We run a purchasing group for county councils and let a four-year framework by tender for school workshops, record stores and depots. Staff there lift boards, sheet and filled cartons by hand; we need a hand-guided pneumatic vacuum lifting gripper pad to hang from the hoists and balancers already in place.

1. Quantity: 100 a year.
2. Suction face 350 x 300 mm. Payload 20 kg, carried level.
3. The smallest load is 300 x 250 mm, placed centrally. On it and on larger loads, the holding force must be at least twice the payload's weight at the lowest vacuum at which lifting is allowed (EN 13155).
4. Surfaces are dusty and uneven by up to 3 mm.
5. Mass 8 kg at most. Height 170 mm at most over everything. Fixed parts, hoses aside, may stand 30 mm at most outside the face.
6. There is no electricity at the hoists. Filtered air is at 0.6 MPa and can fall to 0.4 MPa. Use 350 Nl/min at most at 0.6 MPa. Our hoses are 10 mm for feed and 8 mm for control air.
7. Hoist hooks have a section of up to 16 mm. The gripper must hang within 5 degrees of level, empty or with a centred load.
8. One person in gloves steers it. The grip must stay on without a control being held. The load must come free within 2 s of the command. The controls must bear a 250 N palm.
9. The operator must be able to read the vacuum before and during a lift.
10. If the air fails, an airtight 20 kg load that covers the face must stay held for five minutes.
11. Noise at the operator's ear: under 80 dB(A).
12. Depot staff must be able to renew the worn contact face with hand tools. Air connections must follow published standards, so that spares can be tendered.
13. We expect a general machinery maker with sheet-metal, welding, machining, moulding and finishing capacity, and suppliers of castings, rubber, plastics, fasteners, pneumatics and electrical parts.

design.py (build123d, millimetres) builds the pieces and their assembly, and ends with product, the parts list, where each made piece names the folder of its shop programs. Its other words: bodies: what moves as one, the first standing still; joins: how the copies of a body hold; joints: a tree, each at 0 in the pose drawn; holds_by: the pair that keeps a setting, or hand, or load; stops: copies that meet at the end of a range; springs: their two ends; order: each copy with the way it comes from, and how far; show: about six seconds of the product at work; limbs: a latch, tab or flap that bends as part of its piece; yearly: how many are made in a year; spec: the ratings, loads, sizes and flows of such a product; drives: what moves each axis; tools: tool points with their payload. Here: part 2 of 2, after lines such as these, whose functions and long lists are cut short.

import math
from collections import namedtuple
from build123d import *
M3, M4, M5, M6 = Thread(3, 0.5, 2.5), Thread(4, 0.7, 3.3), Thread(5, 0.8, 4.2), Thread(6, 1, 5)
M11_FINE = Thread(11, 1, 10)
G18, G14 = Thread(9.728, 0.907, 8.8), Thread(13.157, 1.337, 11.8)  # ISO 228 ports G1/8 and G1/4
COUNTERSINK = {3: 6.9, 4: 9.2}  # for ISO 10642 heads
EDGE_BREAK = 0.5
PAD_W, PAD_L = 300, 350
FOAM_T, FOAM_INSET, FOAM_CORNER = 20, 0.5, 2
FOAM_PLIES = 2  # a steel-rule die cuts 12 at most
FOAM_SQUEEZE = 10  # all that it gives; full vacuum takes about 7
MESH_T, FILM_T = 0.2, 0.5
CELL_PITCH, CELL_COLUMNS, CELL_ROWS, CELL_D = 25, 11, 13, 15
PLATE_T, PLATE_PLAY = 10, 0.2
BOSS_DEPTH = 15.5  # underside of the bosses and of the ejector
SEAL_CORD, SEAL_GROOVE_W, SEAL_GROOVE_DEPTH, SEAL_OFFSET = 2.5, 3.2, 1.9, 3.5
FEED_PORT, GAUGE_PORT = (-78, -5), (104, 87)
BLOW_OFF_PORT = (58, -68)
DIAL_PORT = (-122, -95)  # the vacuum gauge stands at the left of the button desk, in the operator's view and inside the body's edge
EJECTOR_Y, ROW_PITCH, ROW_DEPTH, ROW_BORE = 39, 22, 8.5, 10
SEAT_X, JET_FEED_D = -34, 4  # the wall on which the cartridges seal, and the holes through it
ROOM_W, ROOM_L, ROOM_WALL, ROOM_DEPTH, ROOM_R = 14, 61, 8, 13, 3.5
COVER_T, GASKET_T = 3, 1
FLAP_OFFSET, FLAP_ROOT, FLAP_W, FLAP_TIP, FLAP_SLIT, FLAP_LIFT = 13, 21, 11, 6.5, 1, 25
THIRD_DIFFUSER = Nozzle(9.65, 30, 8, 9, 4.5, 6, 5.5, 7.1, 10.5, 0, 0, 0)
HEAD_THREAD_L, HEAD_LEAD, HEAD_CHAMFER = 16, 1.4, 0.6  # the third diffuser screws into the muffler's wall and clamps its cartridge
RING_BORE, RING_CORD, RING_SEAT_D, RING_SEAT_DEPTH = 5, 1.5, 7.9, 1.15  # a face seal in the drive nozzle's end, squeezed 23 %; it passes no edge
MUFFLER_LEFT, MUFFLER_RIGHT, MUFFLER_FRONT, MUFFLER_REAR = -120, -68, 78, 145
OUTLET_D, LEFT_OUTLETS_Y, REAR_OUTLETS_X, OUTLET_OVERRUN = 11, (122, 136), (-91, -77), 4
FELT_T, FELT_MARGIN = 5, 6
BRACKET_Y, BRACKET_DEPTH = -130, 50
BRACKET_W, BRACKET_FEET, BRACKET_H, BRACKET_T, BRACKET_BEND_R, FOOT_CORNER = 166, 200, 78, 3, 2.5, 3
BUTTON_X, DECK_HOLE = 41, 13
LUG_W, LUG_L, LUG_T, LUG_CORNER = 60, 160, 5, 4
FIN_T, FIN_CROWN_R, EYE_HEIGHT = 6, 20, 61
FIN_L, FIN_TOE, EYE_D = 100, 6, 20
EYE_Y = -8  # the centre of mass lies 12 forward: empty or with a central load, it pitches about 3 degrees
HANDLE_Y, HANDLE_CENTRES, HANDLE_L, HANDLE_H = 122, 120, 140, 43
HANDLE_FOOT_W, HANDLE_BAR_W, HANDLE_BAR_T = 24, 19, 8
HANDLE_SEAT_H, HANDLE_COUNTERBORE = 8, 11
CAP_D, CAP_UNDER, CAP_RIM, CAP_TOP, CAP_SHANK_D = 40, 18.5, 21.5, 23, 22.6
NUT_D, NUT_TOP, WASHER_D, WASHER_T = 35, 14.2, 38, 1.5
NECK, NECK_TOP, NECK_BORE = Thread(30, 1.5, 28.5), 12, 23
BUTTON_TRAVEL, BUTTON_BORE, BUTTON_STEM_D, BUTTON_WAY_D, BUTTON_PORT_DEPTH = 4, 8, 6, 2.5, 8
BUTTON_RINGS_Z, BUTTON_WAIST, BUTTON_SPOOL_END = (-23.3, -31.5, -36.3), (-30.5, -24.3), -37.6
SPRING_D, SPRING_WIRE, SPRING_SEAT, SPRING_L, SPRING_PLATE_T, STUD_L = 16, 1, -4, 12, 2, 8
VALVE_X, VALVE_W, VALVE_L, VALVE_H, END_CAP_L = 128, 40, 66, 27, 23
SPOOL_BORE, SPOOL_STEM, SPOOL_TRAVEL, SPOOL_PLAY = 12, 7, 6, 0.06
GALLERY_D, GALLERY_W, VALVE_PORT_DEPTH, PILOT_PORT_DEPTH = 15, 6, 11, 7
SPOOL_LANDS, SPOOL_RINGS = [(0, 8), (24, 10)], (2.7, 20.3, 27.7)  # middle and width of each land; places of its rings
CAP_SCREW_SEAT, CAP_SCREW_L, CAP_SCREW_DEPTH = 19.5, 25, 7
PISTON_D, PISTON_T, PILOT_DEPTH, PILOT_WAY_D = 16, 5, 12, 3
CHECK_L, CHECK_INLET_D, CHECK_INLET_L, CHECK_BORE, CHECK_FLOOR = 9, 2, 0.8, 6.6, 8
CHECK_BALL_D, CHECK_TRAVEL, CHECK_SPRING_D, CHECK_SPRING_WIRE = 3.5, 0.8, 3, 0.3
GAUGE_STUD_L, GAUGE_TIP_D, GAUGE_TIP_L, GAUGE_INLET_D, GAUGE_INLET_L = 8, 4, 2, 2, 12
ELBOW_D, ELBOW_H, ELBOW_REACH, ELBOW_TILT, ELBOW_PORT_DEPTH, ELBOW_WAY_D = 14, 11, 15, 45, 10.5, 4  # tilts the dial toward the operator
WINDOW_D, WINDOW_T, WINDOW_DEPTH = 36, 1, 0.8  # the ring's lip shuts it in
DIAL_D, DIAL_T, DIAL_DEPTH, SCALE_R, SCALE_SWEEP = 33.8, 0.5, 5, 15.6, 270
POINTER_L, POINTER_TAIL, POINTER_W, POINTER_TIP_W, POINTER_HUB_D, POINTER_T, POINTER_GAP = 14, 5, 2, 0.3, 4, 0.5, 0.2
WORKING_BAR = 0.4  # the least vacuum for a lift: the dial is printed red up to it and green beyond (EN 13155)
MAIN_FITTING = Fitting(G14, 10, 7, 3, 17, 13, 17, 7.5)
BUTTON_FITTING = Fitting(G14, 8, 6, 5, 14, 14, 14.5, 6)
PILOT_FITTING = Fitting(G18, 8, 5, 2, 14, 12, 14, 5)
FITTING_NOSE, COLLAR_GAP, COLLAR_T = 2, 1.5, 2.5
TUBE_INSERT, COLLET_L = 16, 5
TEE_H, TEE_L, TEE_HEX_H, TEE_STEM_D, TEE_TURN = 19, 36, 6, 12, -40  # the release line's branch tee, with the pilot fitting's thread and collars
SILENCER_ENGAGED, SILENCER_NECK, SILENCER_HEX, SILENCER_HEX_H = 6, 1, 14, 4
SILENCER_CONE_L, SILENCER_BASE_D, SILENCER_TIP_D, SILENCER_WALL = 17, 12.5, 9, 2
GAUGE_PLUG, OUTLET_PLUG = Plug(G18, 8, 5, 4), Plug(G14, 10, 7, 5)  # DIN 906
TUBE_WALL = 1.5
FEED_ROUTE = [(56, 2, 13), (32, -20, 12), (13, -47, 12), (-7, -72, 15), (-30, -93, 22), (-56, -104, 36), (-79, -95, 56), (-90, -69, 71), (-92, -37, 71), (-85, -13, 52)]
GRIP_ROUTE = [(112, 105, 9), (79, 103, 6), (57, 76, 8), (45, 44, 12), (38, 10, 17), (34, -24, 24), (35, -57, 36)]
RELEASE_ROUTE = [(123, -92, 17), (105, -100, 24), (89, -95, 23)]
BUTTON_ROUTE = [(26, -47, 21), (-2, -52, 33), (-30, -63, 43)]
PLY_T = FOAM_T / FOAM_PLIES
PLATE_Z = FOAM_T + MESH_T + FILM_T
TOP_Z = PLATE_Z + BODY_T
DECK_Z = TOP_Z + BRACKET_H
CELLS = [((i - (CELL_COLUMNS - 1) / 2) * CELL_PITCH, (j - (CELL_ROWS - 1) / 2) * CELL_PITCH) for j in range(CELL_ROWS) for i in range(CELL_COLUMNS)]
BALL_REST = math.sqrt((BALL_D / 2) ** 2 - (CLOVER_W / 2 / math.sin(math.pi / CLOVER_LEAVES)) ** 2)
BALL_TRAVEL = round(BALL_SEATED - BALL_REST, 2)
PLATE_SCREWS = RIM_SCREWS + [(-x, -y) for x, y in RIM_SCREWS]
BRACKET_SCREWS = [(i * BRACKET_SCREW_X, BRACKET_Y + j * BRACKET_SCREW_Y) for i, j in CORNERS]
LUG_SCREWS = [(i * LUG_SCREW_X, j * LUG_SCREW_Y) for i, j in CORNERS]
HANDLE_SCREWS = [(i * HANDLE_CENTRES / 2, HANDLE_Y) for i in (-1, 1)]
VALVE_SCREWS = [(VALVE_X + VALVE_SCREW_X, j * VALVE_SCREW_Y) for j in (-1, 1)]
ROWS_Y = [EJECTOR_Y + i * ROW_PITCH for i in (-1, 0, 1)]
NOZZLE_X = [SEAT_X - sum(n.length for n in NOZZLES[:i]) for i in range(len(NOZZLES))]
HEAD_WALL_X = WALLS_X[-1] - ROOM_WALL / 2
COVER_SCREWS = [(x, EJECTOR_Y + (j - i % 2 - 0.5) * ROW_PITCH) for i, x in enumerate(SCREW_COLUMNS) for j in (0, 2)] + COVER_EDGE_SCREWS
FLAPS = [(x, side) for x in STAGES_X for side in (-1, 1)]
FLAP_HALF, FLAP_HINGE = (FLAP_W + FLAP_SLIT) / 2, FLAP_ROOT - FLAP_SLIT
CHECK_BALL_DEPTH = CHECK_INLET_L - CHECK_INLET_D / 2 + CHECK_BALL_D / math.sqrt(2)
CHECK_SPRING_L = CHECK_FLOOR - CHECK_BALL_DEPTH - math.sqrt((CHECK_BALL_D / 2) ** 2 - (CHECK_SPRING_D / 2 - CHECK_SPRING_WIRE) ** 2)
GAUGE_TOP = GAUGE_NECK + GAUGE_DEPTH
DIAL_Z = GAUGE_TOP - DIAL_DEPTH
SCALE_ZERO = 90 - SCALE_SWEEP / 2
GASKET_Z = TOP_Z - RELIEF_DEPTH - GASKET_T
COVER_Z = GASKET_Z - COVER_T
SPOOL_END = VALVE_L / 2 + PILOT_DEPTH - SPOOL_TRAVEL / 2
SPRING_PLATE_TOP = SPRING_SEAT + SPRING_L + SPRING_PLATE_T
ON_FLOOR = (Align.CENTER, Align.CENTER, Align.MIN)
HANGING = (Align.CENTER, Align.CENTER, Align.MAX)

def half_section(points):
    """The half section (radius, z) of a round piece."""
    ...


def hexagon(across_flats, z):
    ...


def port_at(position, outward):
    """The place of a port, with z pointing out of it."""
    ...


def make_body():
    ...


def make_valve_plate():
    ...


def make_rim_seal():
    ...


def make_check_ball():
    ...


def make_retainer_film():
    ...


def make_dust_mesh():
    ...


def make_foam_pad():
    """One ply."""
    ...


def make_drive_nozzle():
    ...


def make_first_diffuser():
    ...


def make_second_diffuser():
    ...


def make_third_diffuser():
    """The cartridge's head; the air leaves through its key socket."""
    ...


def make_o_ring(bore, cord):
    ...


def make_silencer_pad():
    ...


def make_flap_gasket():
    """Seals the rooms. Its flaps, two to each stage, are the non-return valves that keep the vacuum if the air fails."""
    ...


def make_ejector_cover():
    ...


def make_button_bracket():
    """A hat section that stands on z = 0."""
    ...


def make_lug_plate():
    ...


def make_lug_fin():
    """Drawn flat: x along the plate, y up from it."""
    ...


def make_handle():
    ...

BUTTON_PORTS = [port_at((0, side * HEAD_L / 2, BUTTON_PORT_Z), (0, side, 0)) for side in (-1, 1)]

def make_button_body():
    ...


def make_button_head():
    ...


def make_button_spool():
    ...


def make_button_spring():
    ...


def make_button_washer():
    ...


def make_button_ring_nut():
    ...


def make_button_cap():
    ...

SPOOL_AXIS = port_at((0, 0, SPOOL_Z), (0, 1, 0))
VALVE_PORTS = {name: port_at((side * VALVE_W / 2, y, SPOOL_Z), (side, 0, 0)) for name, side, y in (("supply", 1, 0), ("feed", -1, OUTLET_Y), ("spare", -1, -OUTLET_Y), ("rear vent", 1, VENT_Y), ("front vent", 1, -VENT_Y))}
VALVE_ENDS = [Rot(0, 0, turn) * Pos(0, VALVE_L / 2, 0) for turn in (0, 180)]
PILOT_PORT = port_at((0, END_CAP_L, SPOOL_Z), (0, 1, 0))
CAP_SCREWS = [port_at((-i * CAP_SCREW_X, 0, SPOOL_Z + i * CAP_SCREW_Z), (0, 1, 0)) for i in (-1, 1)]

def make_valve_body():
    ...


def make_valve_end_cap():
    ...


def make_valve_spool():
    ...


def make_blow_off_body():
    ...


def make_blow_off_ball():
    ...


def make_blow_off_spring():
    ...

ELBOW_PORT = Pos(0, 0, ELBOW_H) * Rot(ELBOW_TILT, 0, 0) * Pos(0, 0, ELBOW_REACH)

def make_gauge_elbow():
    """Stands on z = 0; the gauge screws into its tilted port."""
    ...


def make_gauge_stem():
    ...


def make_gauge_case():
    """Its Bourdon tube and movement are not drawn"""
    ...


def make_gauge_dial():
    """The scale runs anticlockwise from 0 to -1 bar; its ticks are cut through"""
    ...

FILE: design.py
def make_gauge_pointer():
    with BuildPart() as pointer:
        with BuildSketch(Plane.XY.offset(DIAL_Z + DIAL_T + POINTER_GAP)):
            Circle(POINTER_HUB_D / 2)
            Polygon((-POINTER_TAIL, -POINTER_W / 2), (POINTER_L, -POINTER_TIP_W / 2), (POINTER_L, POINTER_TIP_W / 2), (-POINTER_TAIL, POINTER_W / 2), rotation=SCALE_ZERO, align=None)
        extrude(amount=POINTER_T)
    return pointer.part


def make_gauge_window():
    with BuildPart() as window:
        with Locations((0, 0, GAUGE_TOP - WINDOW_DEPTH)):
            Cylinder(WINDOW_D / 2, WINDOW_T, align=HANGING)
    return window.part


# ---------------------------------------------------------------- fittings, with the port's face at z = 0
def fitting_top(f):
    return f.neck + f.hexagon_h + FITTING_NOSE


def fitting_mouth(f):
    return fitting_top(f) + COLLAR_GAP + COLLAR_T


def tube_socket(f):
    """The room for tube and collet."""
    with BuildPart() as socket:
        with Locations((0, 0, fitting_top(f))):
            Cylinder(f.tube / 2, TUBE_INSERT - COLLAR_GAP - COLLAR_T, align=HANGING)
            Cylinder(f.tube / 2 + 1, COLLET_L, align=HANGING)
        with Locations((0, 0, fitting_top(f) - COLLET_L + 1)):
            Cylinder(f.tube / 2 + 1.6, 1 + COLLAR_GAP, align=HANGING)  # the collet's barb is caught here
    return socket.part


def make_fitting_body(f):
    top, flat, corner = fitting_top(f), f.hexagon / 2, f.hexagon / math.sqrt(3)
    bevel = (corner - flat) * math.tan(math.radians(30))
    with BuildPart() as body:
        extrude(hexagon(f.hexagon, f.neck), f.hexagon_h)
        nose = top - FITTING_NOSE
        revolve(half_section([(0, f.neck), (flat - 0.1, f.neck), (corner + 0.1, f.neck + bevel), (corner + 0.1, nose - bevel), (flat - 0.1, nose), (0, nose)]), Axis.Z, mode=Mode.INTERSECT)
        with Locations((0, 0, top)):
            Cylinder(flat - 0.2, FITTING_NOSE, align=HANGING)
        with Locations((0, 0, -f.engaged)):
            Cylinder(f.thread.d / 2, f.engaged + f.neck, align=ON_FLOOR)
        chamfer(body.edges().group_by(Axis.Z)[0] + body.edges().group_by(Axis.Z)[-1], EDGE_BREAK)
        Hole(f.orifice / 2)
        add(tube_socket(f), mode=Mode.SUBTRACT)
    return body.part


TEE_ENDS = [port_at((side * (TEE_L / 2 - fitting_top(PILOT_FITTING)), 0, TEE_H), (side, 0, 0)) for side in (1, -1)]


def make_release_tee():
    f, run = PILOT_FITTING, port_at((0, 0, TEE_H), (1, 0, 0))
    with BuildPart() as tee:
        with Locations(run):
            Cylinder(f.collar / 2, TEE_L)
        with Locations((0, 0, -f.engaged)):
            Cylinder(f.thread.d / 2, f.engaged + f.neck, align=ON_FLOOR)
        chamfer(tee.edges().filter_by(GeomType.CIRCLE).filter_by(lambda e: e.arc_center.Z != f.neck), EDGE_BREAK)
        extrude(hexagon(f.hexagon, f.neck), TEE_HEX_H)
        with Locations((0, 0, f.neck)):
            Cylinder(TEE_STEM_D / 2, TEE_H - f.neck, align=ON_FLOOR)
        with Locations((0, 0, TEE_H)):
            Cylinder(f.orifice / 2 - EDGE_BREAK, TEE_H + f.engaged, align=HANGING, mode=Mode.SUBTRACT)
        with Locations(run):
            Hole(f.orifice / 2)
        with Locations(TEE_ENDS):
            add(tube_socket(f), mode=Mode.SUBTRACT)
    return tee.part


def make_fitting_collar(f):
    with BuildPart() as collar:
        with Locations((0, 0, fitting_mouth(f))):
            Cylinder(f.collar / 2, COLLAR_T, align=HANGING)
            fillet(collar.edges().group_by(Axis.Z)[-1], 0.8)
            Cylinder(f.tube / 2 + 1, COLLAR_T + COLLAR_GAP + COLLET_L, align=HANGING)
        with Locations((0, 0, fitting_top(f) - COLLET_L)):
            Cylinder(f.tube / 2 + 1.5, 1, align=ON_FLOOR)
        with Locations((0, 0, fitting_mouth(f))):
            CounterSinkHole(f.tube / 2, f.tube / 2 + EDGE_BREAK, TUBE_INSERT, 90)
    return collar.part


def make_silencer_base():
    with BuildPart() as base:
        extrude(hexagon(SILENCER_HEX, SILENCER_NECK), SILENCER_HEX_H)
        with Locations((0, 0, -SILENCER_ENGAGED)):
            Cylinder(G14.d / 2, SILENCER_ENGAGED + SILENCER_NECK, align=ON_FLOOR)
        chamfer(base.edges().group_by(Axis.Z)[0], EDGE_BREAK)
        Hole(SILENCER_BASE_D / 2 - SILENCER_WALL)
    return base.part


def make_silencer_cone():
    with BuildPart() as cone:
        with Locations((0, 0, SILENCER_NECK + SILENCER_HEX_H)):
            Cone(SILENCER_BASE_D / 2, SILENCER_TIP_D / 2, SILENCER_CONE_L, align=ON_FLOOR)
            fillet(cone.edges().group_by(Axis.Z)[-1], 1.2)
            Cone(SILENCER_BASE_D / 2 - SILENCER_WALL, SILENCER_TIP_D / 2 - SILENCER_WALL, SILENCER_CONE_L - SILENCER_WALL, align=ON_FLOOR, mode=Mode.SUBTRACT)
    return cone.part


def make_plug(p):
    with BuildPart() as plug:
        Cylinder(p.thread.d / 2, p.length, align=HANGING)
        chamfer(plug.edges().filter_by(GeomType.CIRCLE), 0.6 * p.thread.pitch)
        extrude(hexagon(p.socket, 0), -p.socket_depth, mode=Mode.SUBTRACT)
    return plug.part


# ---------------------------------------------------------------- screws
CAP_HEADS = {3: (5.5, 2.5), 4: (7, 3), 5: (8.5, 4), 6: (10, 5)}  # ISO 4762: head and key
SUNK_HEADS = {3: (6.72, 2), 4: (8.96, 2.5)}  # ISO 10642: head and key
ROUND_HEADS = {4: (7.6, 2.2, 2.5)}  # ISO 7380: head, its height and key


def shank(d, length):
    return [(0, -length), (0.38 * d, -length), (d / 2, 0.12 * d - length)]


def make_cap_screw(d, length):
    head, key = CAP_HEADS[d]
    with BuildPart() as screw:
        revolve(half_section([*shank(d, length), (d / 2, 0), (head / 2, 0), (head / 2, 0.9 * d), (0.45 * head, d), (0, d)]), Axis.Z)
        extrude(hexagon(key, d), -0.55 * d, mode=Mode.SUBTRACT)
    return screw.part


def make_countersunk_screw(d, length):
    head, key = SUNK_HEADS[d]
    with BuildPart() as screw:
        revolve(half_section([*shank(d, length), (d / 2, (d - head) / 2), (head / 2, 0), (0, 0)]), Axis.Z)
        extrude(hexagon(key, 0), -0.44 * d, mode=Mode.SUBTRACT)
    return screw.part


def make_button_head_screw(d, length):
    head, height, key = ROUND_HEADS[d]
    with BuildPart() as screw:
        with BuildSketch(Plane.XZ):
            with BuildLine():
                Polyline((0.2 * head, height), (0, height), *shank(d, length), (d / 2, 0), (head / 2, 0), (head / 2, 0.15 * height))
                RadiusArc((0.2 * head, height), (head / 2, 0.15 * height), 0.55 * head)
            make_face()
        revolve(axis=Axis.Z)
        extrude(hexagon(key, height), -0.6 * height, mode=Mode.SUBTRACT)
    return screw.part


# ---------------------------------------------------------------- places of the valves and ports, and the tubes between them
VALVE_AT = Pos(VALVE_X, 0, TOP_Z)
SPOOL_AT = VALVE_AT * SPOOL_AXIS * Pos(0, 0, SPOOL_TRAVEL / 2)  # at the rear: suction off
RED_AT, GREEN_AT = BUTTONS_AT = [Pos(side * BUTTON_X, BRACKET_Y, DECK_Z) for side in (-1, 1)]
FEED_AT, OUTLET_AT, SUPPLY_AT = MAIN_FITTINGS_AT = [Pos(*FEED_PORT, TOP_Z), VALVE_AT * VALVE_PORTS["feed"], VALVE_AT * VALVE_PORTS["supply"]]
GRIP_PILOT_AT, RELEASE_PILOT_AT = PILOT_FITTINGS_AT = [VALVE_AT * end * PILOT_PORT for end in VALVE_ENDS]
RED_IN_AT, RED_OUT_AT, GREEN_IN_AT, GREEN_OUT_AT = BUTTON_FITTINGS_AT = [button * port for button in BUTTONS_AT for port in BUTTON_PORTS]
SILENCERS_AT = [VALVE_AT * VALVE_PORTS[name] for name in ("rear vent", "front vent")]
TEE_AT = Pos(*BLOW_OFF_PORT, TOP_Z) * Rot(0, 0, TEE_TURN)
TEE_OUT_AT, TEE_IN_AT = TEE_ENDS_AT = [TEE_AT * end for end in TEE_ENDS]
BLOW_OFF_AT = Pos(*BLOW_OFF_PORT, TOP_Z - BOSS_DEPTH + CHECK_L)
ELBOW_AT = Pos(*DIAL_PORT, TOP_Z)
GAUGE_AT = ELBOW_AT * ELBOW_PORT
FELT_AT = Pos((MUFFLER_LEFT + MUFFLER_RIGHT) / 2, (MUFFLER_FRONT + MUFFLER_REAR) / 2, TOP_Z - BOSS_DEPTH + ROOM_DEPTH - FELT_T)
ROWS_AT = [port_at((0, y, TOP_Z - ROW_DEPTH), (-1, 0, 0)) for y in ROWS_Y]


def on_axis(place, z):
    return (place * Pos(0, 0, z)).position


def tube(start, route, end):
    """A hose from the floor of one fitting to the floor of another; each end is (place, fitting)."""
    (a0, a1), (b0, b1) = ([on_axis(place, fitting_mouth(f) + z) for z in (-TUBE_INSERT, 0)] for place, f in (start, end))
    with BuildPart() as hose:
        with BuildLine() as path:
            Line(a0, a1)
            Spline(a1, *[(x, y, TOP_Z + z) for x, y, z in route], b1, tangents=((a1 - a0).normalized(), (b0 - b1).normalized()), tangent_scalars=(1, 1))
            Line(b1, b0)
        with BuildSketch(Plane(a0, z_dir=a1 - a0)):
            Circle(start[1].tube / 2)
            Circle(start[1].tube / 2 - TUBE_WALL, mode=Mode.SUBTRACT)
        sweep(path=path.wire())
    return hose.part


def make_feed_tube():
    return tube((OUTLET_AT, MAIN_FITTING), FEED_ROUTE, (FEED_AT, MAIN_FITTING))


def make_grip_tube():
    return tube((GRIP_PILOT_AT, PILOT_FITTING), GRIP_ROUTE, (GREEN_OUT_AT, BUTTON_FITTING))


def make_release_tube():
    return tube((RELEASE_PILOT_AT, PILOT_FITTING), RELEASE_ROUTE, (TEE_OUT_AT, PILOT_FITTING))


def make_red_button_tube():
    return tube((TEE_IN_AT, PILOT_FITTING), BUTTON_ROUTE, (RED_OUT_AT, BUTTON_FITTING))


def sunk(x, y, z, d):
    """The place of a countersunk screw that goes in from below a face at z."""
    return port_at((x, y, z + (COUNTERSINK[d] - SUNK_HEADS[d][0]) / 2), (0, 0, -1))


if __name__ == "__main__":
    ball, ring, plug, ply = make_check_ball(), make_o_ring(RING_BORE, RING_CORD), make_plug(OUTLET_PLUG), make_foam_pad()
    stages = [make_drive_nozzle(), make_first_diffuser(), make_second_diffuser(), make_third_diffuser()]
    plate_screw, cover_screw, valve_screw = make_countersunk_screw(4, 16), make_countersunk_screw(3, 10), make_button_head_screw(4, 35)
    bracket_screw, lug_screw, handle_screw, cap_screw = make_cap_screw(4, 10), make_cap_screw(5, 14), make_cap_screw(6, 16), make_cap_screw(3, CAP_SCREW_L)
    button_body, button_head, button_spool, button_spring = make_button_body(), make_button_head(), make_button_spool(), make_button_spring()
    button_seal, washer, ring_nut, cap = make_o_ring(BUTTON_BORE - 2, 1), make_button_washer(), make_button_ring_nut(), make_button_cap()
    end_cap, spool_ring, piston_ring = make_valve_end_cap(), make_o_ring(SPOOL_BORE - 2 * RING_CORD, RING_CORD), make_o_ring(PISTON_D - 2 * RING_CORD, RING_CORD)
    main_body, pilot_body, button_fitting = (make_fitting_body(f) for f in (MAIN_FITTING, PILOT_FITTING, BUTTON_FITTING))
    main_collar, pilot_collar, button_collar = (make_fitting_collar(f) for f in (MAIN_FITTING, PILOT_FITTING, BUTTON_FITTING))
    silencer_base, silencer_cone = make_silencer_base(), make_silencer_cone()
    assembly = Compound(children=[
        Pos(0, 0, TOP_Z) * make_body(),  # Body-1
        Pos(0, 0, GASKET_Z) * make_flap_gasket(),  # Flap gasket-1
        Pos(0, 0, COVER_Z) * make_ejector_cover(),  # Ejector cover-1
        *[sunk(x, y, COVER_Z, 3) * cover_screw for x, y in COVER_SCREWS],  # Cover screw
        *[Pos(NOZZLE_X[0], 0) * row * stages[0] for row in ROWS_AT],  # Drive nozzle
        *[Pos(NOZZLE_X[1], 0) * row * stages[1] for row in ROWS_AT],  # First diffuser
        *[Pos(NOZZLE_X[2], 0) * row * stages[2] for row in ROWS_AT],  # Second diffuser
        *[Pos(NOZZLE_X[3], 0) * row * stages[3] for row in ROWS_AT],  # Third diffuser
        *[Pos(SEAT_X - RING_SEAT_DEPTH / 2, 0) * row * ring for row in ROWS_AT],  # Nozzle ring
        *[Pos(-PAD_W / 2, 0) * row * plug for row in ROWS_AT],  # Cartridge plug
        FELT_AT * make_silencer_pad(),  # Silencer pad-1
        BLOW_OFF_AT * make_blow_off_body(),  # Blow-off valve body-1
        BLOW_OFF_AT * Pos(0, 0, -CHECK_BALL_DEPTH) * make_blow_off_ball(),  # Blow-off valve ball-1
        BLOW_OFF_AT * Pos(0, 0, -CHECK_FLOOR) * make_blow_off_spring(),  # Blow-off valve spring-1
        Pos(0, 0, PLATE_Z + PLATE_T + SEAL_GROOVE_DEPTH / 2) * make_rim_seal(),  # Rim seal-1
        Pos(0, 0, PLATE_Z) * make_valve_plate(),  # Valve plate-1
        *[sunk(x, y, PLATE_Z, 4) * plate_screw for x, y in PLATE_SCREWS],  # Plate screw
        *[Pos(x, y, PLATE_Z + BALL_REST) * ball for x, y in CELLS],  # Check ball
        Pos(0, 0, FOAM_T + MESH_T) * make_retainer_film(),  # Retainer film-1
        Pos(0, 0, FOAM_T) * make_dust_mesh(),  # Dust mesh-1
        *[Pos(0, 0, i * PLY_T) * ply for i in range(FOAM_PLIES)],  # Foam pad
        Pos(*GAUGE_PORT, TOP_Z) * make_plug(GAUGE_PLUG),  # Gauge plug-1
        ELBOW_AT * make_gauge_elbow(),  # Gauge elbow-1
        GAUGE_AT * make_gauge_stem(),  # Vacuum gauge stem-1
        GAUGE_AT * make_gauge_case(),  # Vacuum gauge case-1
        GAUGE_AT * make_gauge_dial(),  # Vacuum gauge dial-1
        GAUGE_AT * make_gauge_pointer(),  # Vacuum gauge pointer-1
        GAUGE_AT * make_gauge_window(),  # Vacuum gauge window-1
        Pos(0, 0, TOP_Z) * make_lug_plate(),  # Lug plate-1
        Plane.YZ.offset(-FIN_T / 2).location * Pos(0, TOP_Z + LUG_T) * make_lug_fin(),  # Lug fin-1
        *[Pos(x, y, TOP_Z + LUG_T) * lug_screw for x, y in LUG_SCREWS],  # Lug screw
        Pos(0, HANDLE_Y, TOP_Z) * make_handle(),  # Handle-1
        *[Pos(x, y, TOP_Z + HANDLE_SEAT_H) * handle_screw for x, y in HANDLE_SCREWS],  # Handle screw
        VALVE_AT * make_valve_body(),  # Main valve body-1
        *[VALVE_AT * end * end_cap for end in VALVE_ENDS],  # Main valve end cap
        *[VALVE_AT * end * Pos(0, CAP_SCREW_SEAT) * screw * cap_screw for end in VALVE_ENDS for screw in CAP_SCREWS],  # Main valve cap screw
        SPOOL_AT * make_valve_spool(),  # Main valve spool-1
        *[SPOOL_AT * Pos(0, 0, side * z) * spool_ring for z in SPOOL_RINGS for side in (-1, 1)],  # Spool ring
        *[SPOOL_AT * Pos(0, 0, side * (SPOOL_END - PISTON_T / 2)) * piston_ring for side in (-1, 1)],  # Piston ring
        *[Pos(x, y, TOP_Z + VALVE_H) * valve_screw for x, y in VALVE_SCREWS],  # Valve screw
        VALVE_AT * VALVE_PORTS["spare"] * plug,  # Outlet plug-1
        *[place * silencer_base for place in SILENCERS_AT],  # Silencer base
        *[place * silencer_cone for place in SILENCERS_AT],  # Silencer cone
        *[place * main_body for place in MAIN_FITTINGS_AT],  # Main fitting
        *[place * main_collar for place in MAIN_FITTINGS_AT],  # Main fitting collar
        *[place * pilot_body for place in PILOT_FITTINGS_AT],  # Pilot fitting
        *[place * pilot_collar for place in PILOT_FITTINGS_AT],  # Pilot fitting collar
        TEE_AT * make_release_tee(),  # Release tee-1
        *[place * pilot_collar for place in TEE_ENDS_AT],  # Release tee collar
        Pos(0, BRACKET_Y, TOP_Z) * make_button_bracket(),  # Button bracket-1
        *[Pos(x, y, TOP_Z + BRACKET_T) * bracket_screw for x, y in BRACKET_SCREWS],  # Bracket screw
        *[place * button_body for place in BUTTONS_AT],  # Button valve body
        *[place * button_head for place in BUTTONS_AT],  # Button valve head
        *[place * button_spool for place in BUTTONS_AT],  # Button spool
        *[place * Pos(0, 0, z) * button_seal for place in BUTTONS_AT for z in BUTTON_RINGS_Z],  # Button seal
        *[place * Pos(0, 0, SPRING_SEAT) * button_spring for place in BUTTONS_AT],  # Button spring
        *[place * washer for place in BUTTONS_AT],  # Button washer
        *[place * ring_nut for place in BUTTONS_AT],  # Button ring nut
        RED_AT * cap,  # Red cap-1
        GREEN_AT * cap,  # Green cap-1
        *[place * button_fitting for place in BUTTON_FITTINGS_AT],  # Button fitting
        *[place * button_collar for place in BUTTON_FITTINGS_AT],  # Button fitting collar
        Pos(0, 0, 0) * make_feed_tube(),  # Feed tube-1
        Pos(0, 0, 0) * make_grip_tube(),  # Grip pilot tube-1
        Pos(0, 0, 0) * make_release_tube(),  # Release pilot tube-1
        Pos(0, 0, 0) * make_red_button_tube(),  # Red button tube-1
    ])


# ---------------------------------------------------------------- the product
def copies(name, last, first=1):
    return [f"{name}-{i}" for i in range(first, last + 1)]


def thread_of(thread, male, start, end):
    return {"male": male, "d": thread.d, "pitch": thread.pitch, "from": list(start), "to": list(end)}


def port_thread(thread, place, depth):
    return thread_of(thread, False, on_axis(place, 0), on_axis(place, -depth))


def made(folder, material, finish, **more):
    return {"folder": folder, "material": material, "finish": finish, **more}


def bought(name, material, finish, **more):
    return {"bought": name, "material": material, "finish": finish, **more}


def fitting_pieces(piece, f, name, grams):
    return {
        piece: bought(name, "brass", "nickel", grams=grams, threads=[thread_of(f.thread, True, (0, 0, f.neck), (0, 0, -f.engaged))]),
        f"{piece} collar": bought(name, "acetal (POM)", "#2f4fd0 plastic", grams=0.6),
    }


def slide(name, moves, at, axis, travel, **more):
    return {"name": name, "type": "slide", "on": "gripper", "moves": moves, "at": list(at), "axis": axis, "range": [0, travel], **more}


def put(names, way, travel, **more):
    return {"put": [names] if isinstance(names, str) else names, "from": list(way), "travel": travel, **more}


def fit(piece, number, place):
    return put([f"{piece}-{number}", f"{piece} collar-{number}"], on_axis(place, 1) - on_axis(place, 0), 30)


def cartridge(row):
    """Each stage is bonded onto the one before it in a setting bush; the greased ring is pressed into the drive nozzle's end."""
    return {"group": f"cartridge {row}", "steps": [*[put(f"{name}-{row}", LEFT, 15) for name in STAGE_NAMES], put(f"Nozzle ring-{row}", RIGHT, 10)]}


ROWS = range(1, len(ROWS_Y) + 1)
UP, DOWN, LEFT, RIGHT = (0, 0, 1), (0, 0, -1), (-1, 0, 0), (1, 0, 0)
GAUGE_WAY = tuple(on_axis(GAUGE_AT, 1) - on_axis(GAUGE_AT, 0))
BLUE_POWDER, BLACK = "#1585d6 paint", "#1e1f22 plastic"
MAIN_VALVE = "pneumatic 5/2 spool valve, 27 x 40, G1/4, two air pilots G1/8, 1.5 to 8 bar"
BUTTON_VALVE = "pneumatic 3/2 push-button valve G1/4, closed at rest, spring return, 30 mm panel mount, 8 bar"
SILENCER = "pneumatic silencer R1/4, porous sintered bronze cone"
BLOW_OFF_VALVE = "screw-in pneumatic check valve G1/8, nitrile ball, opens at 1.5 bar, 2 mm bore, 10 bar"
VACUUM_GAUGE = f"back-entry pressure gauge 40, vacuum -1 to 0 bar, G1/8, class 2.5, red dial, green from -{WORKING_BAR} bar"
QUARTER_PLUG = bought("taper screw plug DIN906 R1/4, steel, hexagon socket 7", "mild steel S235", "zinc steel", grams=8.1, threads=[thread_of(G14, True, (0, 0, 0), (0, 0, -OUTLET_PLUG.length))])
STAGE_NAMES = ["Drive nozzle", "First diffuser", "Second diffuser", "Third diffuser"]
BALL_JOINTS = [f"check valve {i + 1}" for i in range(len(CELLS))]
FLAP_JOINTS = [f"ejector flap {i + 1}" for i in range(len(FLAPS))]
UNCOVERED = [name for name, (x, y) in zip(BALL_JOINTS, CELLS) if abs(x) > 4 * CELL_PITCH or abs(y) > 5 * CELL_PITCH]  # a load smaller than the pad
MIDDLE_VALVE = BALL_JOINTS[CELLS.index((0, 0))]
SUPPLY_BAR, MOST_BAR, VACUUM_BAR = 6, 8, 0.75
HOLDING_BAR = 0.6  # the vacuum on an airtight load at that supply
PAYLOAD_KG, HUNG_NEWTONS, PALM_NEWTONS = 20, 270, 250
PISTON_AREA = math.pi * PISTON_D ** 2 / 4
BUTTONS = [("red button", "Red cap-1", 1, RED_AT), ("green button", "Green cap-1", 2, GREEN_AT)]
SPOOL_PARTS = ["Main valve spool-1", *copies("Spool ring", 6), *copies("Piston ring", 2)]
BLOW_OFF_PARTS = [f"Blow-off valve {part}-1" for part in ("body", "ball", "spring")]
GAUGE_PARTS = [f"Vacuum gauge {part}-1" for part in ("stem", "case", "dial", "pointer", "window")]
EXHAUST = [-PAD_W / 2 + 2, LEFT_OUTLETS_Y[0], TOP_Z - ROW_DEPTH]
CAP_THREAD = [thread_of(M6, False, (0, 0, SPRING_PLATE_TOP), (0, 0, SPRING_PLATE_TOP + STUD_L + 1.5))]

ORDER = [
    {"put": ["Body-1"]},
    put("Silencer pad-1", DOWN, 35),
    put("Flap gasket-1", DOWN, 30),
    put("Ejector cover-1", DOWN, 30),
    put(copies("Cover screw", len(COVER_SCREWS)), DOWN, 30),
    *[step for row in ROWS for step in (cartridge(row), put(f"@cartridge {row}", LEFT, 130))],
    put(copies("Cartridge plug", len(ROWS)), LEFT, 15),
    put(BLOW_OFF_PARTS, DOWN, 30),
    {"group": "suction cassette", "steps": [
        {"put": ["Valve plate-1"]},
        put(copies("Check ball", len(CELLS)), DOWN, 10),
        put("Retainer film-1", DOWN, 10),
    ]},
    put("Rim seal-1", DOWN, 20),
    put("@suction cassette", DOWN, 20),
    put(copies("Plate screw", len(PLATE_SCREWS)), DOWN, 45),
    {"group": "pad", "steps": [{"put": ["Foam pad-2"]}, put("Foam pad-1", DOWN, 10), put("Dust mesh-1", UP, 10)]},  # laid up on pins through the corner cells
    put("@pad", DOWN, 10),
    put("Gauge plug-1", UP, 15),
    put("Gauge elbow-1", UP, 15),  # set in its sealant with the port toward the buttons' side
    put(GAUGE_PARTS, GAUGE_WAY, 15),  # turned by its flats, and set in its sealant with the scale upright from the buttons
    put(["Release tee-1", *copies("Release tee collar", 2)], UP, 30),
    fit("Main fitting", 1, FEED_AT),
    {"group": "lug", "steps": [{"put": ["Lug plate-1"]}, put("Lug fin-1", UP, 10)]},
    put("@lug", UP, 30),
    put(copies("Lug screw", 4), UP, 20),
    put("Handle-1", UP, 30),
    put(copies("Handle screw", 2), UP, 50),
    {"group": "main valve", "steps": [
        {"put": ["Main valve body-1", *copies("Main valve end cap", 2), *copies("Main valve cap screw", 4), *SPOOL_PARTS]},
        put("Outlet plug-1", LEFT, 15),
        fit("Main fitting", 2, OUTLET_AT),
        fit("Main fitting", 3, SUPPLY_AT),
        *[put([f"Silencer base-{i}", f"Silencer cone-{i}"], RIGHT, 30) for i in (1, 2)],
        *[fit("Pilot fitting", i + 1, place) for i, place in enumerate(PILOT_FITTINGS_AT)],
    ]},
    put("@main valve", UP, 40),
    put(copies("Valve screw", 2), UP, 40),
    *[{"group": name, "steps": [
        {"put": [f"Button valve body-{i}", f"Button valve head-{i}", f"Button spool-{i}", f"Button spring-{i}", *copies("Button seal", 3 * i, 3 * i - 2)]},
        *[fit("Button fitting", k, BUTTON_FITTINGS_AT[k - 1]) for k in (2 * i - 1, 2 * i)],
    ]} for name, cap, i, place in BUTTONS],
    {"group": "button desk", "steps": [
        {"put": ["Button bracket-1"]},
        *[step for name, cap, i, place in BUTTONS for step in (put(f"@{name}", DOWN, 100), put(f"Button washer-{i}", UP, 25), put(f"Button ring nut-{i}", UP, 25), put(cap, UP, 15))],
    ]},
    put("@button desk", UP, 90),
    put(copies("Bracket screw", 4), UP, 15),
    *[{"put": [hose], "in_place": "threaded"} for hose in ("Feed tube-1", "Release pilot tube-1", "Red button tube-1", "Grip pilot tube-1")],  # each is bent, and its ends are pushed into the fittings
]

# Supply: filtered air at 0.6 MPa, 315 Nl/min; nothing is electric.
#   right fitting, 10 mm -> main valve -> feed tube -> three cartridges -> muffler -> outlets in the left and rear faces
#   green valve's front fitting, 8 mm -> grip pilot tube -> rear pilot: suction on
#   red valve's front fitting, 8 mm -> tee -> front pilot: suction off
#                                          -> blow-off valve -> chamber: the load comes free when red is held for a second
#   chamber -> vacuum gauge, on the load's side of the flaps: lift only while its pointer stands in the green
#           -> gauge plug: takes a test gauge, and is loosened to free a load when there is no air
# If the air fails, the six flaps and the blow-off valve stay shut, and the chamber is the reserve (EN 13155).
#   It is a reserve for airtight loads that cover the pad: each bare cell bleeds 0.4 Nl/min.
# Screws take a medium thread locker, pipe threads a sealant. Cover screws: 0.35 N m. Cartridges: greased, 1 N m. Their plugs: 3 N m.
product = {
    "name": "Hand-guided foam vacuum gripper 350 x 300",
    "yearly": 100,
    "pieces": {
        "Body": made("body", "aluminium 6061-T6", "#1a1e4c anodised", threads=[port_thread(M11_FINE, port_at((HEAD_WALL_X, y, -ROW_DEPTH), LEFT), ROOM_WALL) for y in ROWS_Y]),
        "Valve plate": made("valve_plate", "aluminium 6061-T6", "aluminium"),
        "Retainer film": made("retainer_film", "PET", "#c9ccd0 plastic"),
        "Dust mesh": made("dust_mesh", "fabric", "#303034 plastic"),  # 100 micron polyester cloth; its pores are not drawn
        "Foam pad": made("foam_pad", "foam", "#2c2d31 rubber"),  # closed-cell EPDM sponge, 14 kPa at a quarter squeezed
        "Flap gasket": made("flap_gasket", "rubber NBR", "black rubber"),  # 60 Shore A
        "Ejector cover": made("ejector_cover", "aluminium 5052-H32", "aluminium"),
        **{name: made(name.lower().replace(" ", "_"), "brass C360", "brass") for name in STAGE_NAMES[:-1]},  # the reamed bore and a film of grease seal one stage from the next
        "Third diffuser": made("third_diffuser", "brass C360", "brass", threads=[thread_of(M11_FINE, True, (0, 0, THIRD_DIFFUSER.length - HEAD_THREAD_L), (0, 0, THIRD_DIFFUSER.length))]),
        "Silencer pad": made("silencer_pad", "felt", "grey felt"),
        "Button bracket": made("button_bracket", "mild steel S235", BLUE_POWDER),
        "Lug plate": made("lug_plate", "mild steel S235", BLUE_POWDER),
        "Lug fin": made("lug_fin", "mild steel S235", BLUE_POWDER),
        "Check ball": bought("polypropylene precision ball 6 mm", "PP", "white plastic", grams=0.1),
        "Rim seal": bought("O-ring of spliced NBR cord 2.5, 1156 long", "rubber NBR", "black rubber", grams=7),
        "Nozzle ring": {"bought": "ORING 5x1.5"},
        "Cover screw": {"bought": "ISO10642 M3x10", "finish": "stainless steel"},
        "Plate screw": {"bought": "ISO10642 M4x16", "finish": "stainless steel"},
        "Bracket screw": {"bought": "ISO4762 M4x10", "finish": "stainless steel"},
        "Lug screw": {"bought": "ISO4762 M5x14", "finish": "stainless steel"},
        "Handle screw": {"bought": "ISO4762 M6x16", "finish": "blackened steel"},
        "Valve screw": {"bought": "ISO7380 M4x35", "finish": "stainless steel"},
        "Handle": bought("nylon bridge handle, 120 centres, for M6", "PA6-GF30", "#303134 plastic", grams=48),
        "Gauge plug": bought("taper screw plug DIN906 R1/8, steel, hexagon socket 5", "mild steel S235", "zinc steel", grams=3.6, threads=[thread_of(G18, True, (0, 0, 0), (0, 0, -GAUGE_PLUG.length))]),
        "Gauge elbow": bought("45 degree pipe elbow, brass, R1/8 male to G1/8 female, 10 bar", "brass", "nickel", grams=28, threads=[thread_of(G18, True, (0, 0, PILOT_FITTING.neck), (0, 0, -PILOT_FITTING.engaged)), port_thread(G18, ELBOW_PORT, ELBOW_PORT_DEPTH)]),
        "Vacuum gauge stem": bought(VACUUM_GAUGE, "brass", "brass", grams=23, threads=[thread_of(G18, True, (0, 0, 0), (0, 0, -GAUGE_STUD_L))]),
        "Vacuum gauge case": bought(VACUUM_GAUGE, "mild steel S235", "black paint", grams=47),
        "Vacuum gauge dial": bought(VACUUM_GAUGE, "aluminium", "white paint", grams=1.5),
        "Vacuum gauge pointer": bought(VACUUM_GAUGE, "aluminium", "black paint", grams=0.15),
        "Vacuum gauge window": bought(VACUUM_GAUGE, "PC", "clear", grams=1.2),
        "Outlet plug": QUARTER_PLUG,
        "Cartridge plug": QUARTER_PLUG,

        # The three kinds of valve are bought whole; their insides are drawn as such valves are built
        "Main valve body": bought(MAIN_VALVE, "aluminium", "#9a9d9b paint", grams=150, threads=[port_thread(G14, port, VALVE_PORT_DEPTH) for port in VALVE_PORTS.values()] + [port_thread(M3, end * screw, CAP_SCREW_DEPTH) for end in VALVE_ENDS for screw in CAP_SCREWS]),
        "Main valve end cap": bought(MAIN_VALVE, "aluminium", BLACK, grams=55, threads=[port_thread(G18, PILOT_PORT, PILOT_PORT_DEPTH)]),
        "Main valve cap screw": bought(MAIN_VALVE, "steel", "zinc steel", grams=1.7, threads=[thread_of(M3, True, (0, 0, 0), (0, 0, -CAP_SCREW_L))]),
        "Main valve spool": bought(MAIN_VALVE, "aluminium", "aluminium", grams=16),
        "Spool ring": bought(MAIN_VALVE, "rubber NBR", "black rubber", grams=0.07),
        "Piston ring": bought(MAIN_VALVE, "rubber NBR", "black rubber", grams=0.1),
        "Silencer base": bought(SILENCER, "brass", "brass", grams=8, threads=[thread_of(G14, True, (0, 0, SILENCER_NECK), (0, 0, -SILENCER_ENGAGED))]),
        "Silencer cone": bought(SILENCER, "sintered bronze", "#d9b27c paint", grams=6),
        "Button valve body": bought(BUTTON_VALVE, "zinc", "#23273c paint", grams=90, threads=[port_thread(G14, port, BUTTON_PORT_DEPTH) for port in BUTTON_PORTS]),
        "Button valve head": bought(BUTTON_VALVE, "PA6-GF30", "#36383c plastic", grams=35, threads=[thread_of(NECK, True, (0, 0, 0), (0, 0, NECK_TOP))]),
        "Button spool": bought(BUTTON_VALVE, "stainless steel 304", "stainless steel", grams=19, threads=[thread_of(M6, True, (0, 0, SPRING_PLATE_TOP), (0, 0, SPRING_PLATE_TOP + STUD_L))]),
        "Button seal": bought(BUTTON_VALVE, "rubber NBR", "black rubber", grams=0.02),
        "Button spring": bought(BUTTON_VALVE, "spring steel", "steel", grams=1.5),
        "Blow-off valve body": bought(BLOW_OFF_VALVE, "brass", "brass", grams=3.5, threads=[thread_of(G18, True, (0, 0, 0), (0, 0, -CHECK_L))]),
        "Blow-off valve ball": bought(BLOW_OFF_VALVE, "rubber NBR", "black rubber", grams=0.03),
        "Blow-off valve spring": bought(BLOW_OFF_VALVE, "stainless spring steel 301", "stainless steel", grams=0.03),
        "Button washer": bought("panel washer for a 30 mm push button", "PA6", BLACK, grams=0.7),
        "Button ring nut": bought("front ring M30x1.5 for a 30 mm push button, hand tight", "PA6", "white plastic", grams=4, threads=[thread_of(NECK, False, (0, 0, WASHER_T), (0, 0, NECK_TOP + EDGE_BREAK))]),
        "Red cap": bought("mushroom cap 40 mm, red, M6", "ABS", "#f2404f plastic", grams=8, threads=CAP_THREAD),
        "Green cap": bought("mushroom cap 40 mm, green, M6", "ABS", "#12ad7e plastic", grams=8, threads=CAP_THREAD),
        **fitting_pieces("Main fitting", MAIN_FITTING, "push-in pneumatic fitting R1/4, 10 mm tube, straight, 10 bar", 26),
        **fitting_pieces("Pilot fitting", PILOT_FITTING, "push-in pneumatic fitting R1/8, 8 mm tube, straight, 10 bar", 14),
        **fitting_pieces("Button fitting", BUTTON_FITTING, "push-in pneumatic fitting R1/4, 8 mm tube, straight, 10 bar", 19),
        **fitting_pieces("Release tee", PILOT_FITTING, "push-in pneumatic branch tee R1/8, 8 mm tube, swivelling, 10 bar", 36),
        "Feed tube": bought("polyurethane air hose 10 x 7, blue, 10 bar, cut to 388", "TPU", "#108aed plastic", grams=19, flexible=True),
        "Grip pilot tube": bought("polyurethane air hose 8 x 5, amber, 10 bar, cut to 311", "TPU", "#8a5c36 plastic", grams=12, flexible=True),
        "Release pilot tube": bought("polyurethane air hose 8 x 5, amber, 10 bar, cut to 108", "TPU", "#8a5c36 plastic", grams=4, flexible=True),
        "Red button tube": bought("polyurethane air hose 8 x 5, amber, 10 bar, cut to 141", "TPU", "#8a5c36 plastic", grams=5, flexible=True),
    },
    "bodies": {
        "gripper": ["Body-1"],
        "suction face": ["Foam pad-1"],
        **{name: [cap, f"Button spool-{i}", *copies("Button seal", 3 * i, 3 * i - 2)] for name, cap, i, place in BUTTONS},
        "spool": SPOOL_PARTS,
        "blow-off": ["Blow-off valve ball-1"],
        "gauge pointer": ["Vacuum gauge pointer-1"],
        **{name: [ball] for name, ball in zip(BALL_JOINTS, copies("Check ball", len(CELLS)))},
    },
    "joins": [
        ["Lug fin-1", "Lug plate-1", "weld"],  # a fillet on each side
        *[[f"{a}-{row}", f"{b}-{row}", "glue"] for row in ROWS for a, b in zip(STAGE_NAMES, STAGE_NAMES[1:])],  # anaerobic retainer on each spigot
        ["Retainer film-1", "Valve plate-1", "glue"],  # rolled onto the plate's face, so that the film stays dry where the balls rest
        ["Dust mesh-1", "Retainer film-1", "glue"],  # peelable, and rolled onto the foam's face: it strikes through and seals the weave between the cells
        ["Foam pad-2", "Dust mesh-1", "glue"],
        ["Foam pad-1", "Foam pad-2", "glue"],  # an elastic contact adhesive
        ["Silencer pad-1", "Body-1", "glue"],
        *[[hose, collar, "press"] for hose, collars in (  # a toothed collet grips each end, and lets go when its collar is pushed
            ("Feed tube-1", ("Main fitting collar-1", "Main fitting collar-2")),
            ("Grip pilot tube-1", ("Pilot fitting collar-1", "Button fitting collar-4")),
            ("Release pilot tube-1", ("Pilot fitting collar-2", "Release tee collar-1")),
            ("Red button tube-1", ("Release tee collar-2", "Button fitting collar-2")),
        ) for collar in collars],
    ],
    "joints": [
        slide("foam squeeze", "suction face", (0, 0, TOP_Z), UP, FOAM_SQUEEZE, flexes="Foam pad-2"),  # the foam is compressed through its thickness, not bent
        *[slide(name, name, on_axis(place, CAP_TOP), DOWN, BUTTON_TRAVEL) for name, cap, i, place in BUTTONS],
        slide("spool", "spool", SPOOL_AT.position, (0, -1, 0), SPOOL_TRAVEL, holds_by=["Spool ring-1", "Main valve body-1"]),  # pilot air shifts it; the friction of its rings keeps it
        slide("blow-off", "blow-off", on_axis(BLOW_OFF_AT, -CHECK_BALL_DEPTH), DOWN, CHECK_TRAVEL, holds_by="load"),
        {"name": "gauge pointer", "type": "hinge", "on": "gripper", "moves": "gauge pointer", "at": list(on_axis(GAUGE_AT, DIAL_Z + DIAL_T)), "axis": GAUGE_WAY, "range": [0, SCALE_SWEEP], "holds_by": "load"},
        *[slide(name, name, (x, y, PLATE_Z + BALL_REST), UP, BALL_TRAVEL, holds_by="load") for name, (x, y) in zip(BALL_JOINTS, CELLS)],
    ],
    "stops": [
        *[{"joint": name, "at": at, "between": [f"Button spool-{i}", f"Button valve {part}-{i}"]} for name, cap, i, place in BUTTONS for at, part in ((0, "head"), (BUTTON_TRAVEL, "body"))],
        *[{"joint": "spool", "at": at, "between": ["Main valve spool-1", f"Main valve end cap-{i}"]} for at, i in ((0, 1), (SPOOL_TRAVEL, 2))],
        {"joint": "blow-off", "at": 0, "between": ["Blow-off valve ball-1", "Blow-off valve body-1"]},
        *[{"joint": name, "at": at, "between": [ball, other]} for name, ball in zip(BALL_JOINTS, copies("Check ball", len(CELLS))) for at, other in ((0, "Retainer film-1"), (BALL_TRAVEL, "Valve plate-1"))],
    ],
    "springs": [
        *[{"copy": f"Button spring-{i}", "from": ["gripper", on_axis(place, SPRING_SEAT)], "to": [name, on_axis(place, SPRING_SEAT + SPRING_L)]} for name, cap, i, place in BUTTONS],
        {"copy": "Blow-off valve spring-1", "from": ["gripper", on_axis(BLOW_OFF_AT, -CHECK_FLOOR)], "to": ["blow-off", on_axis(BLOW_OFF_AT, CHECK_SPRING_L - CHECK_FLOOR)]},
    ],
    "limbs": [{
        "name": name, "of": "Flap gasket-1", "at": [x, EJECTOR_Y + side * FLAP_HINGE, GASKET_Z + GASKET_T], "axis": [-side, 0, 0], "range": [0, FLAP_LIFT],
        "box": [[x - FLAP_HALF, min(ends), -GASKET_T], [x + FLAP_HALF, max(ends), 2 * GASKET_T]],
    } for name, (x, side) in zip(FLAP_JOINTS, FLAPS) for ends in [(EJECTOR_Y + side * (FLAP_OFFSET - FLAP_TIP - FLAP_SLIT / 2), EJECTOR_Y + side * FLAP_HINGE)]],
    # No axis is positioned by power, and there is no controller: the buttons send air to a pilot piston in each of the valve's two end caps
    "drives": [{"joint": "spool", "by": ["Main valve end cap-1", "Main valve spool-1"], "rated": int(PISTON_AREA * SUPPLY_BAR / 10), "peak": int(PISTON_AREA * MOST_BAR / 10), "speed": 120}],
    "tools": [{"on": "Foam pad-1", "at": [0, 0, 0], "payload_kg": PAYLOAD_KG}],
    "order": ORDER,
    "show": [
        {"move": {"foam squeeze": FOAM_SQUEEZE / 3}, "seconds": 0.7},
        {"move": {"green button": BUTTON_TRAVEL}, "seconds": 0.6},
        {"move": {"spool": SPOOL_TRAVEL}, "seconds": 0.4},
        {"move": {"green button": 0, **dict.fromkeys(FLAP_JOINTS, FLAP_LIFT), **dict.fromkeys(UNCOVERED, BALL_TRAVEL)}, "seconds": 0.6},
        {"move": {"foam squeeze": FOAM_SQUEEZE, "gauge pointer": HOLDING_BAR * SCALE_SWEEP, **dict.fromkeys(FLAP_JOINTS, 0)}, "seconds": 1.3},
        {"move": {"red button": BUTTON_TRAVEL}, "seconds": 0.6},
        {"move": {"spool": 0, "blow-off": CHECK_TRAVEL}, "seconds": 0.4},
        {"move": {"foam squeeze": 0, "gauge pointer": 0, **dict.fromkeys(UNCOVERED, 0)}, "seconds": 1},
        {"move": {"red button": 0, "blow-off": 0}, "seconds": 0.4},
    ],
    "spec": {
        "grams": 7200,
        "size": [None, PAD_L, None],
        "mates": [["Body-1", "G1/4"], ["Body-1", "G1/8"]],
        "loads": [
            {"on": "Lug fin-1", "newtons": HUNG_NEWTONS, "way": UP, "at": [0, EYE_Y, TOP_Z + LUG_T + EYE_HEIGHT + EYE_D / 2]},
            {"on": "Handle-1", "newtons": HUNG_NEWTONS, "way": UP, "at": [0, HANDLE_Y, TOP_Z + HANDLE_H - HANDLE_BAR_T]},
            {"on": "Button bracket-1", "newtons": PALM_NEWTONS, "way": DOWN, "at": [BUTTON_X - WASHER_D / 2, BRACKET_Y, DECK_Z]},
        ],
        "flows": [
            {"of": "air", "bar": SUPPLY_BAR, "in": on_axis(SUPPLY_AT, fitting_top(MAIN_FITTING)), "out": EXHAUST, "open": {"spool": SPOOL_TRAVEL}, "shut": {"spool": 0}, "bore": 1.2},
            {"of": "air", "bar": VACUUM_BAR, "in": [0, 0, FOAM_T / 2], "out": EXHAUST, "open": {MIDDLE_VALVE: 0, **dict.fromkeys(FLAP_JOINTS, FLAP_LIFT)}, "shut": dict.fromkeys(FLAP_JOINTS, 0), "bore": 0.4},  # suction: this pressure lies below the room's
            {"of": "air", "bar": VACUUM_BAR, "in": [0, 0, FOAM_T / 2], "out": on_axis(GAUGE_AT, -GAUGE_STUD_L / 2), "open": {MIDDLE_VALVE: 0}, "bore": 0.4},
            {"of": "air", "bar": SUPPLY_BAR, "in": on_axis(GREEN_IN_AT, fitting_top(BUTTON_FITTING)), "out": on_axis(GRIP_PILOT_AT, -PILOT_PORT_DEPTH - 2), "open": {"green button": BUTTON_TRAVEL}, "shut": {"green button": 0}, "bore": 1.5},
            {"of": "air", "bar": SUPPLY_BAR, "in": on_axis(RED_IN_AT, fitting_top(BUTTON_FITTING)), "out": on_axis(RELEASE_PILOT_AT, -PILOT_PORT_DEPTH - 2), "open": {"red button": BUTTON_TRAVEL}, "shut": {"red button": 0}, "bore": 1.5},
            {"of": "air", "bar": SUPPLY_BAR, "in": on_axis(RED_IN_AT, fitting_top(BUTTON_FITTING)), "out": on_axis(BLOW_OFF_AT, -CHECK_L - 2), "open": {"red button": BUTTON_TRAVEL, "blow-off": CHECK_TRAVEL}, "shut": {"red button": BUTTON_TRAVEL, "blow-off": 0}, "bore": 0.5},
        ],
    },
}
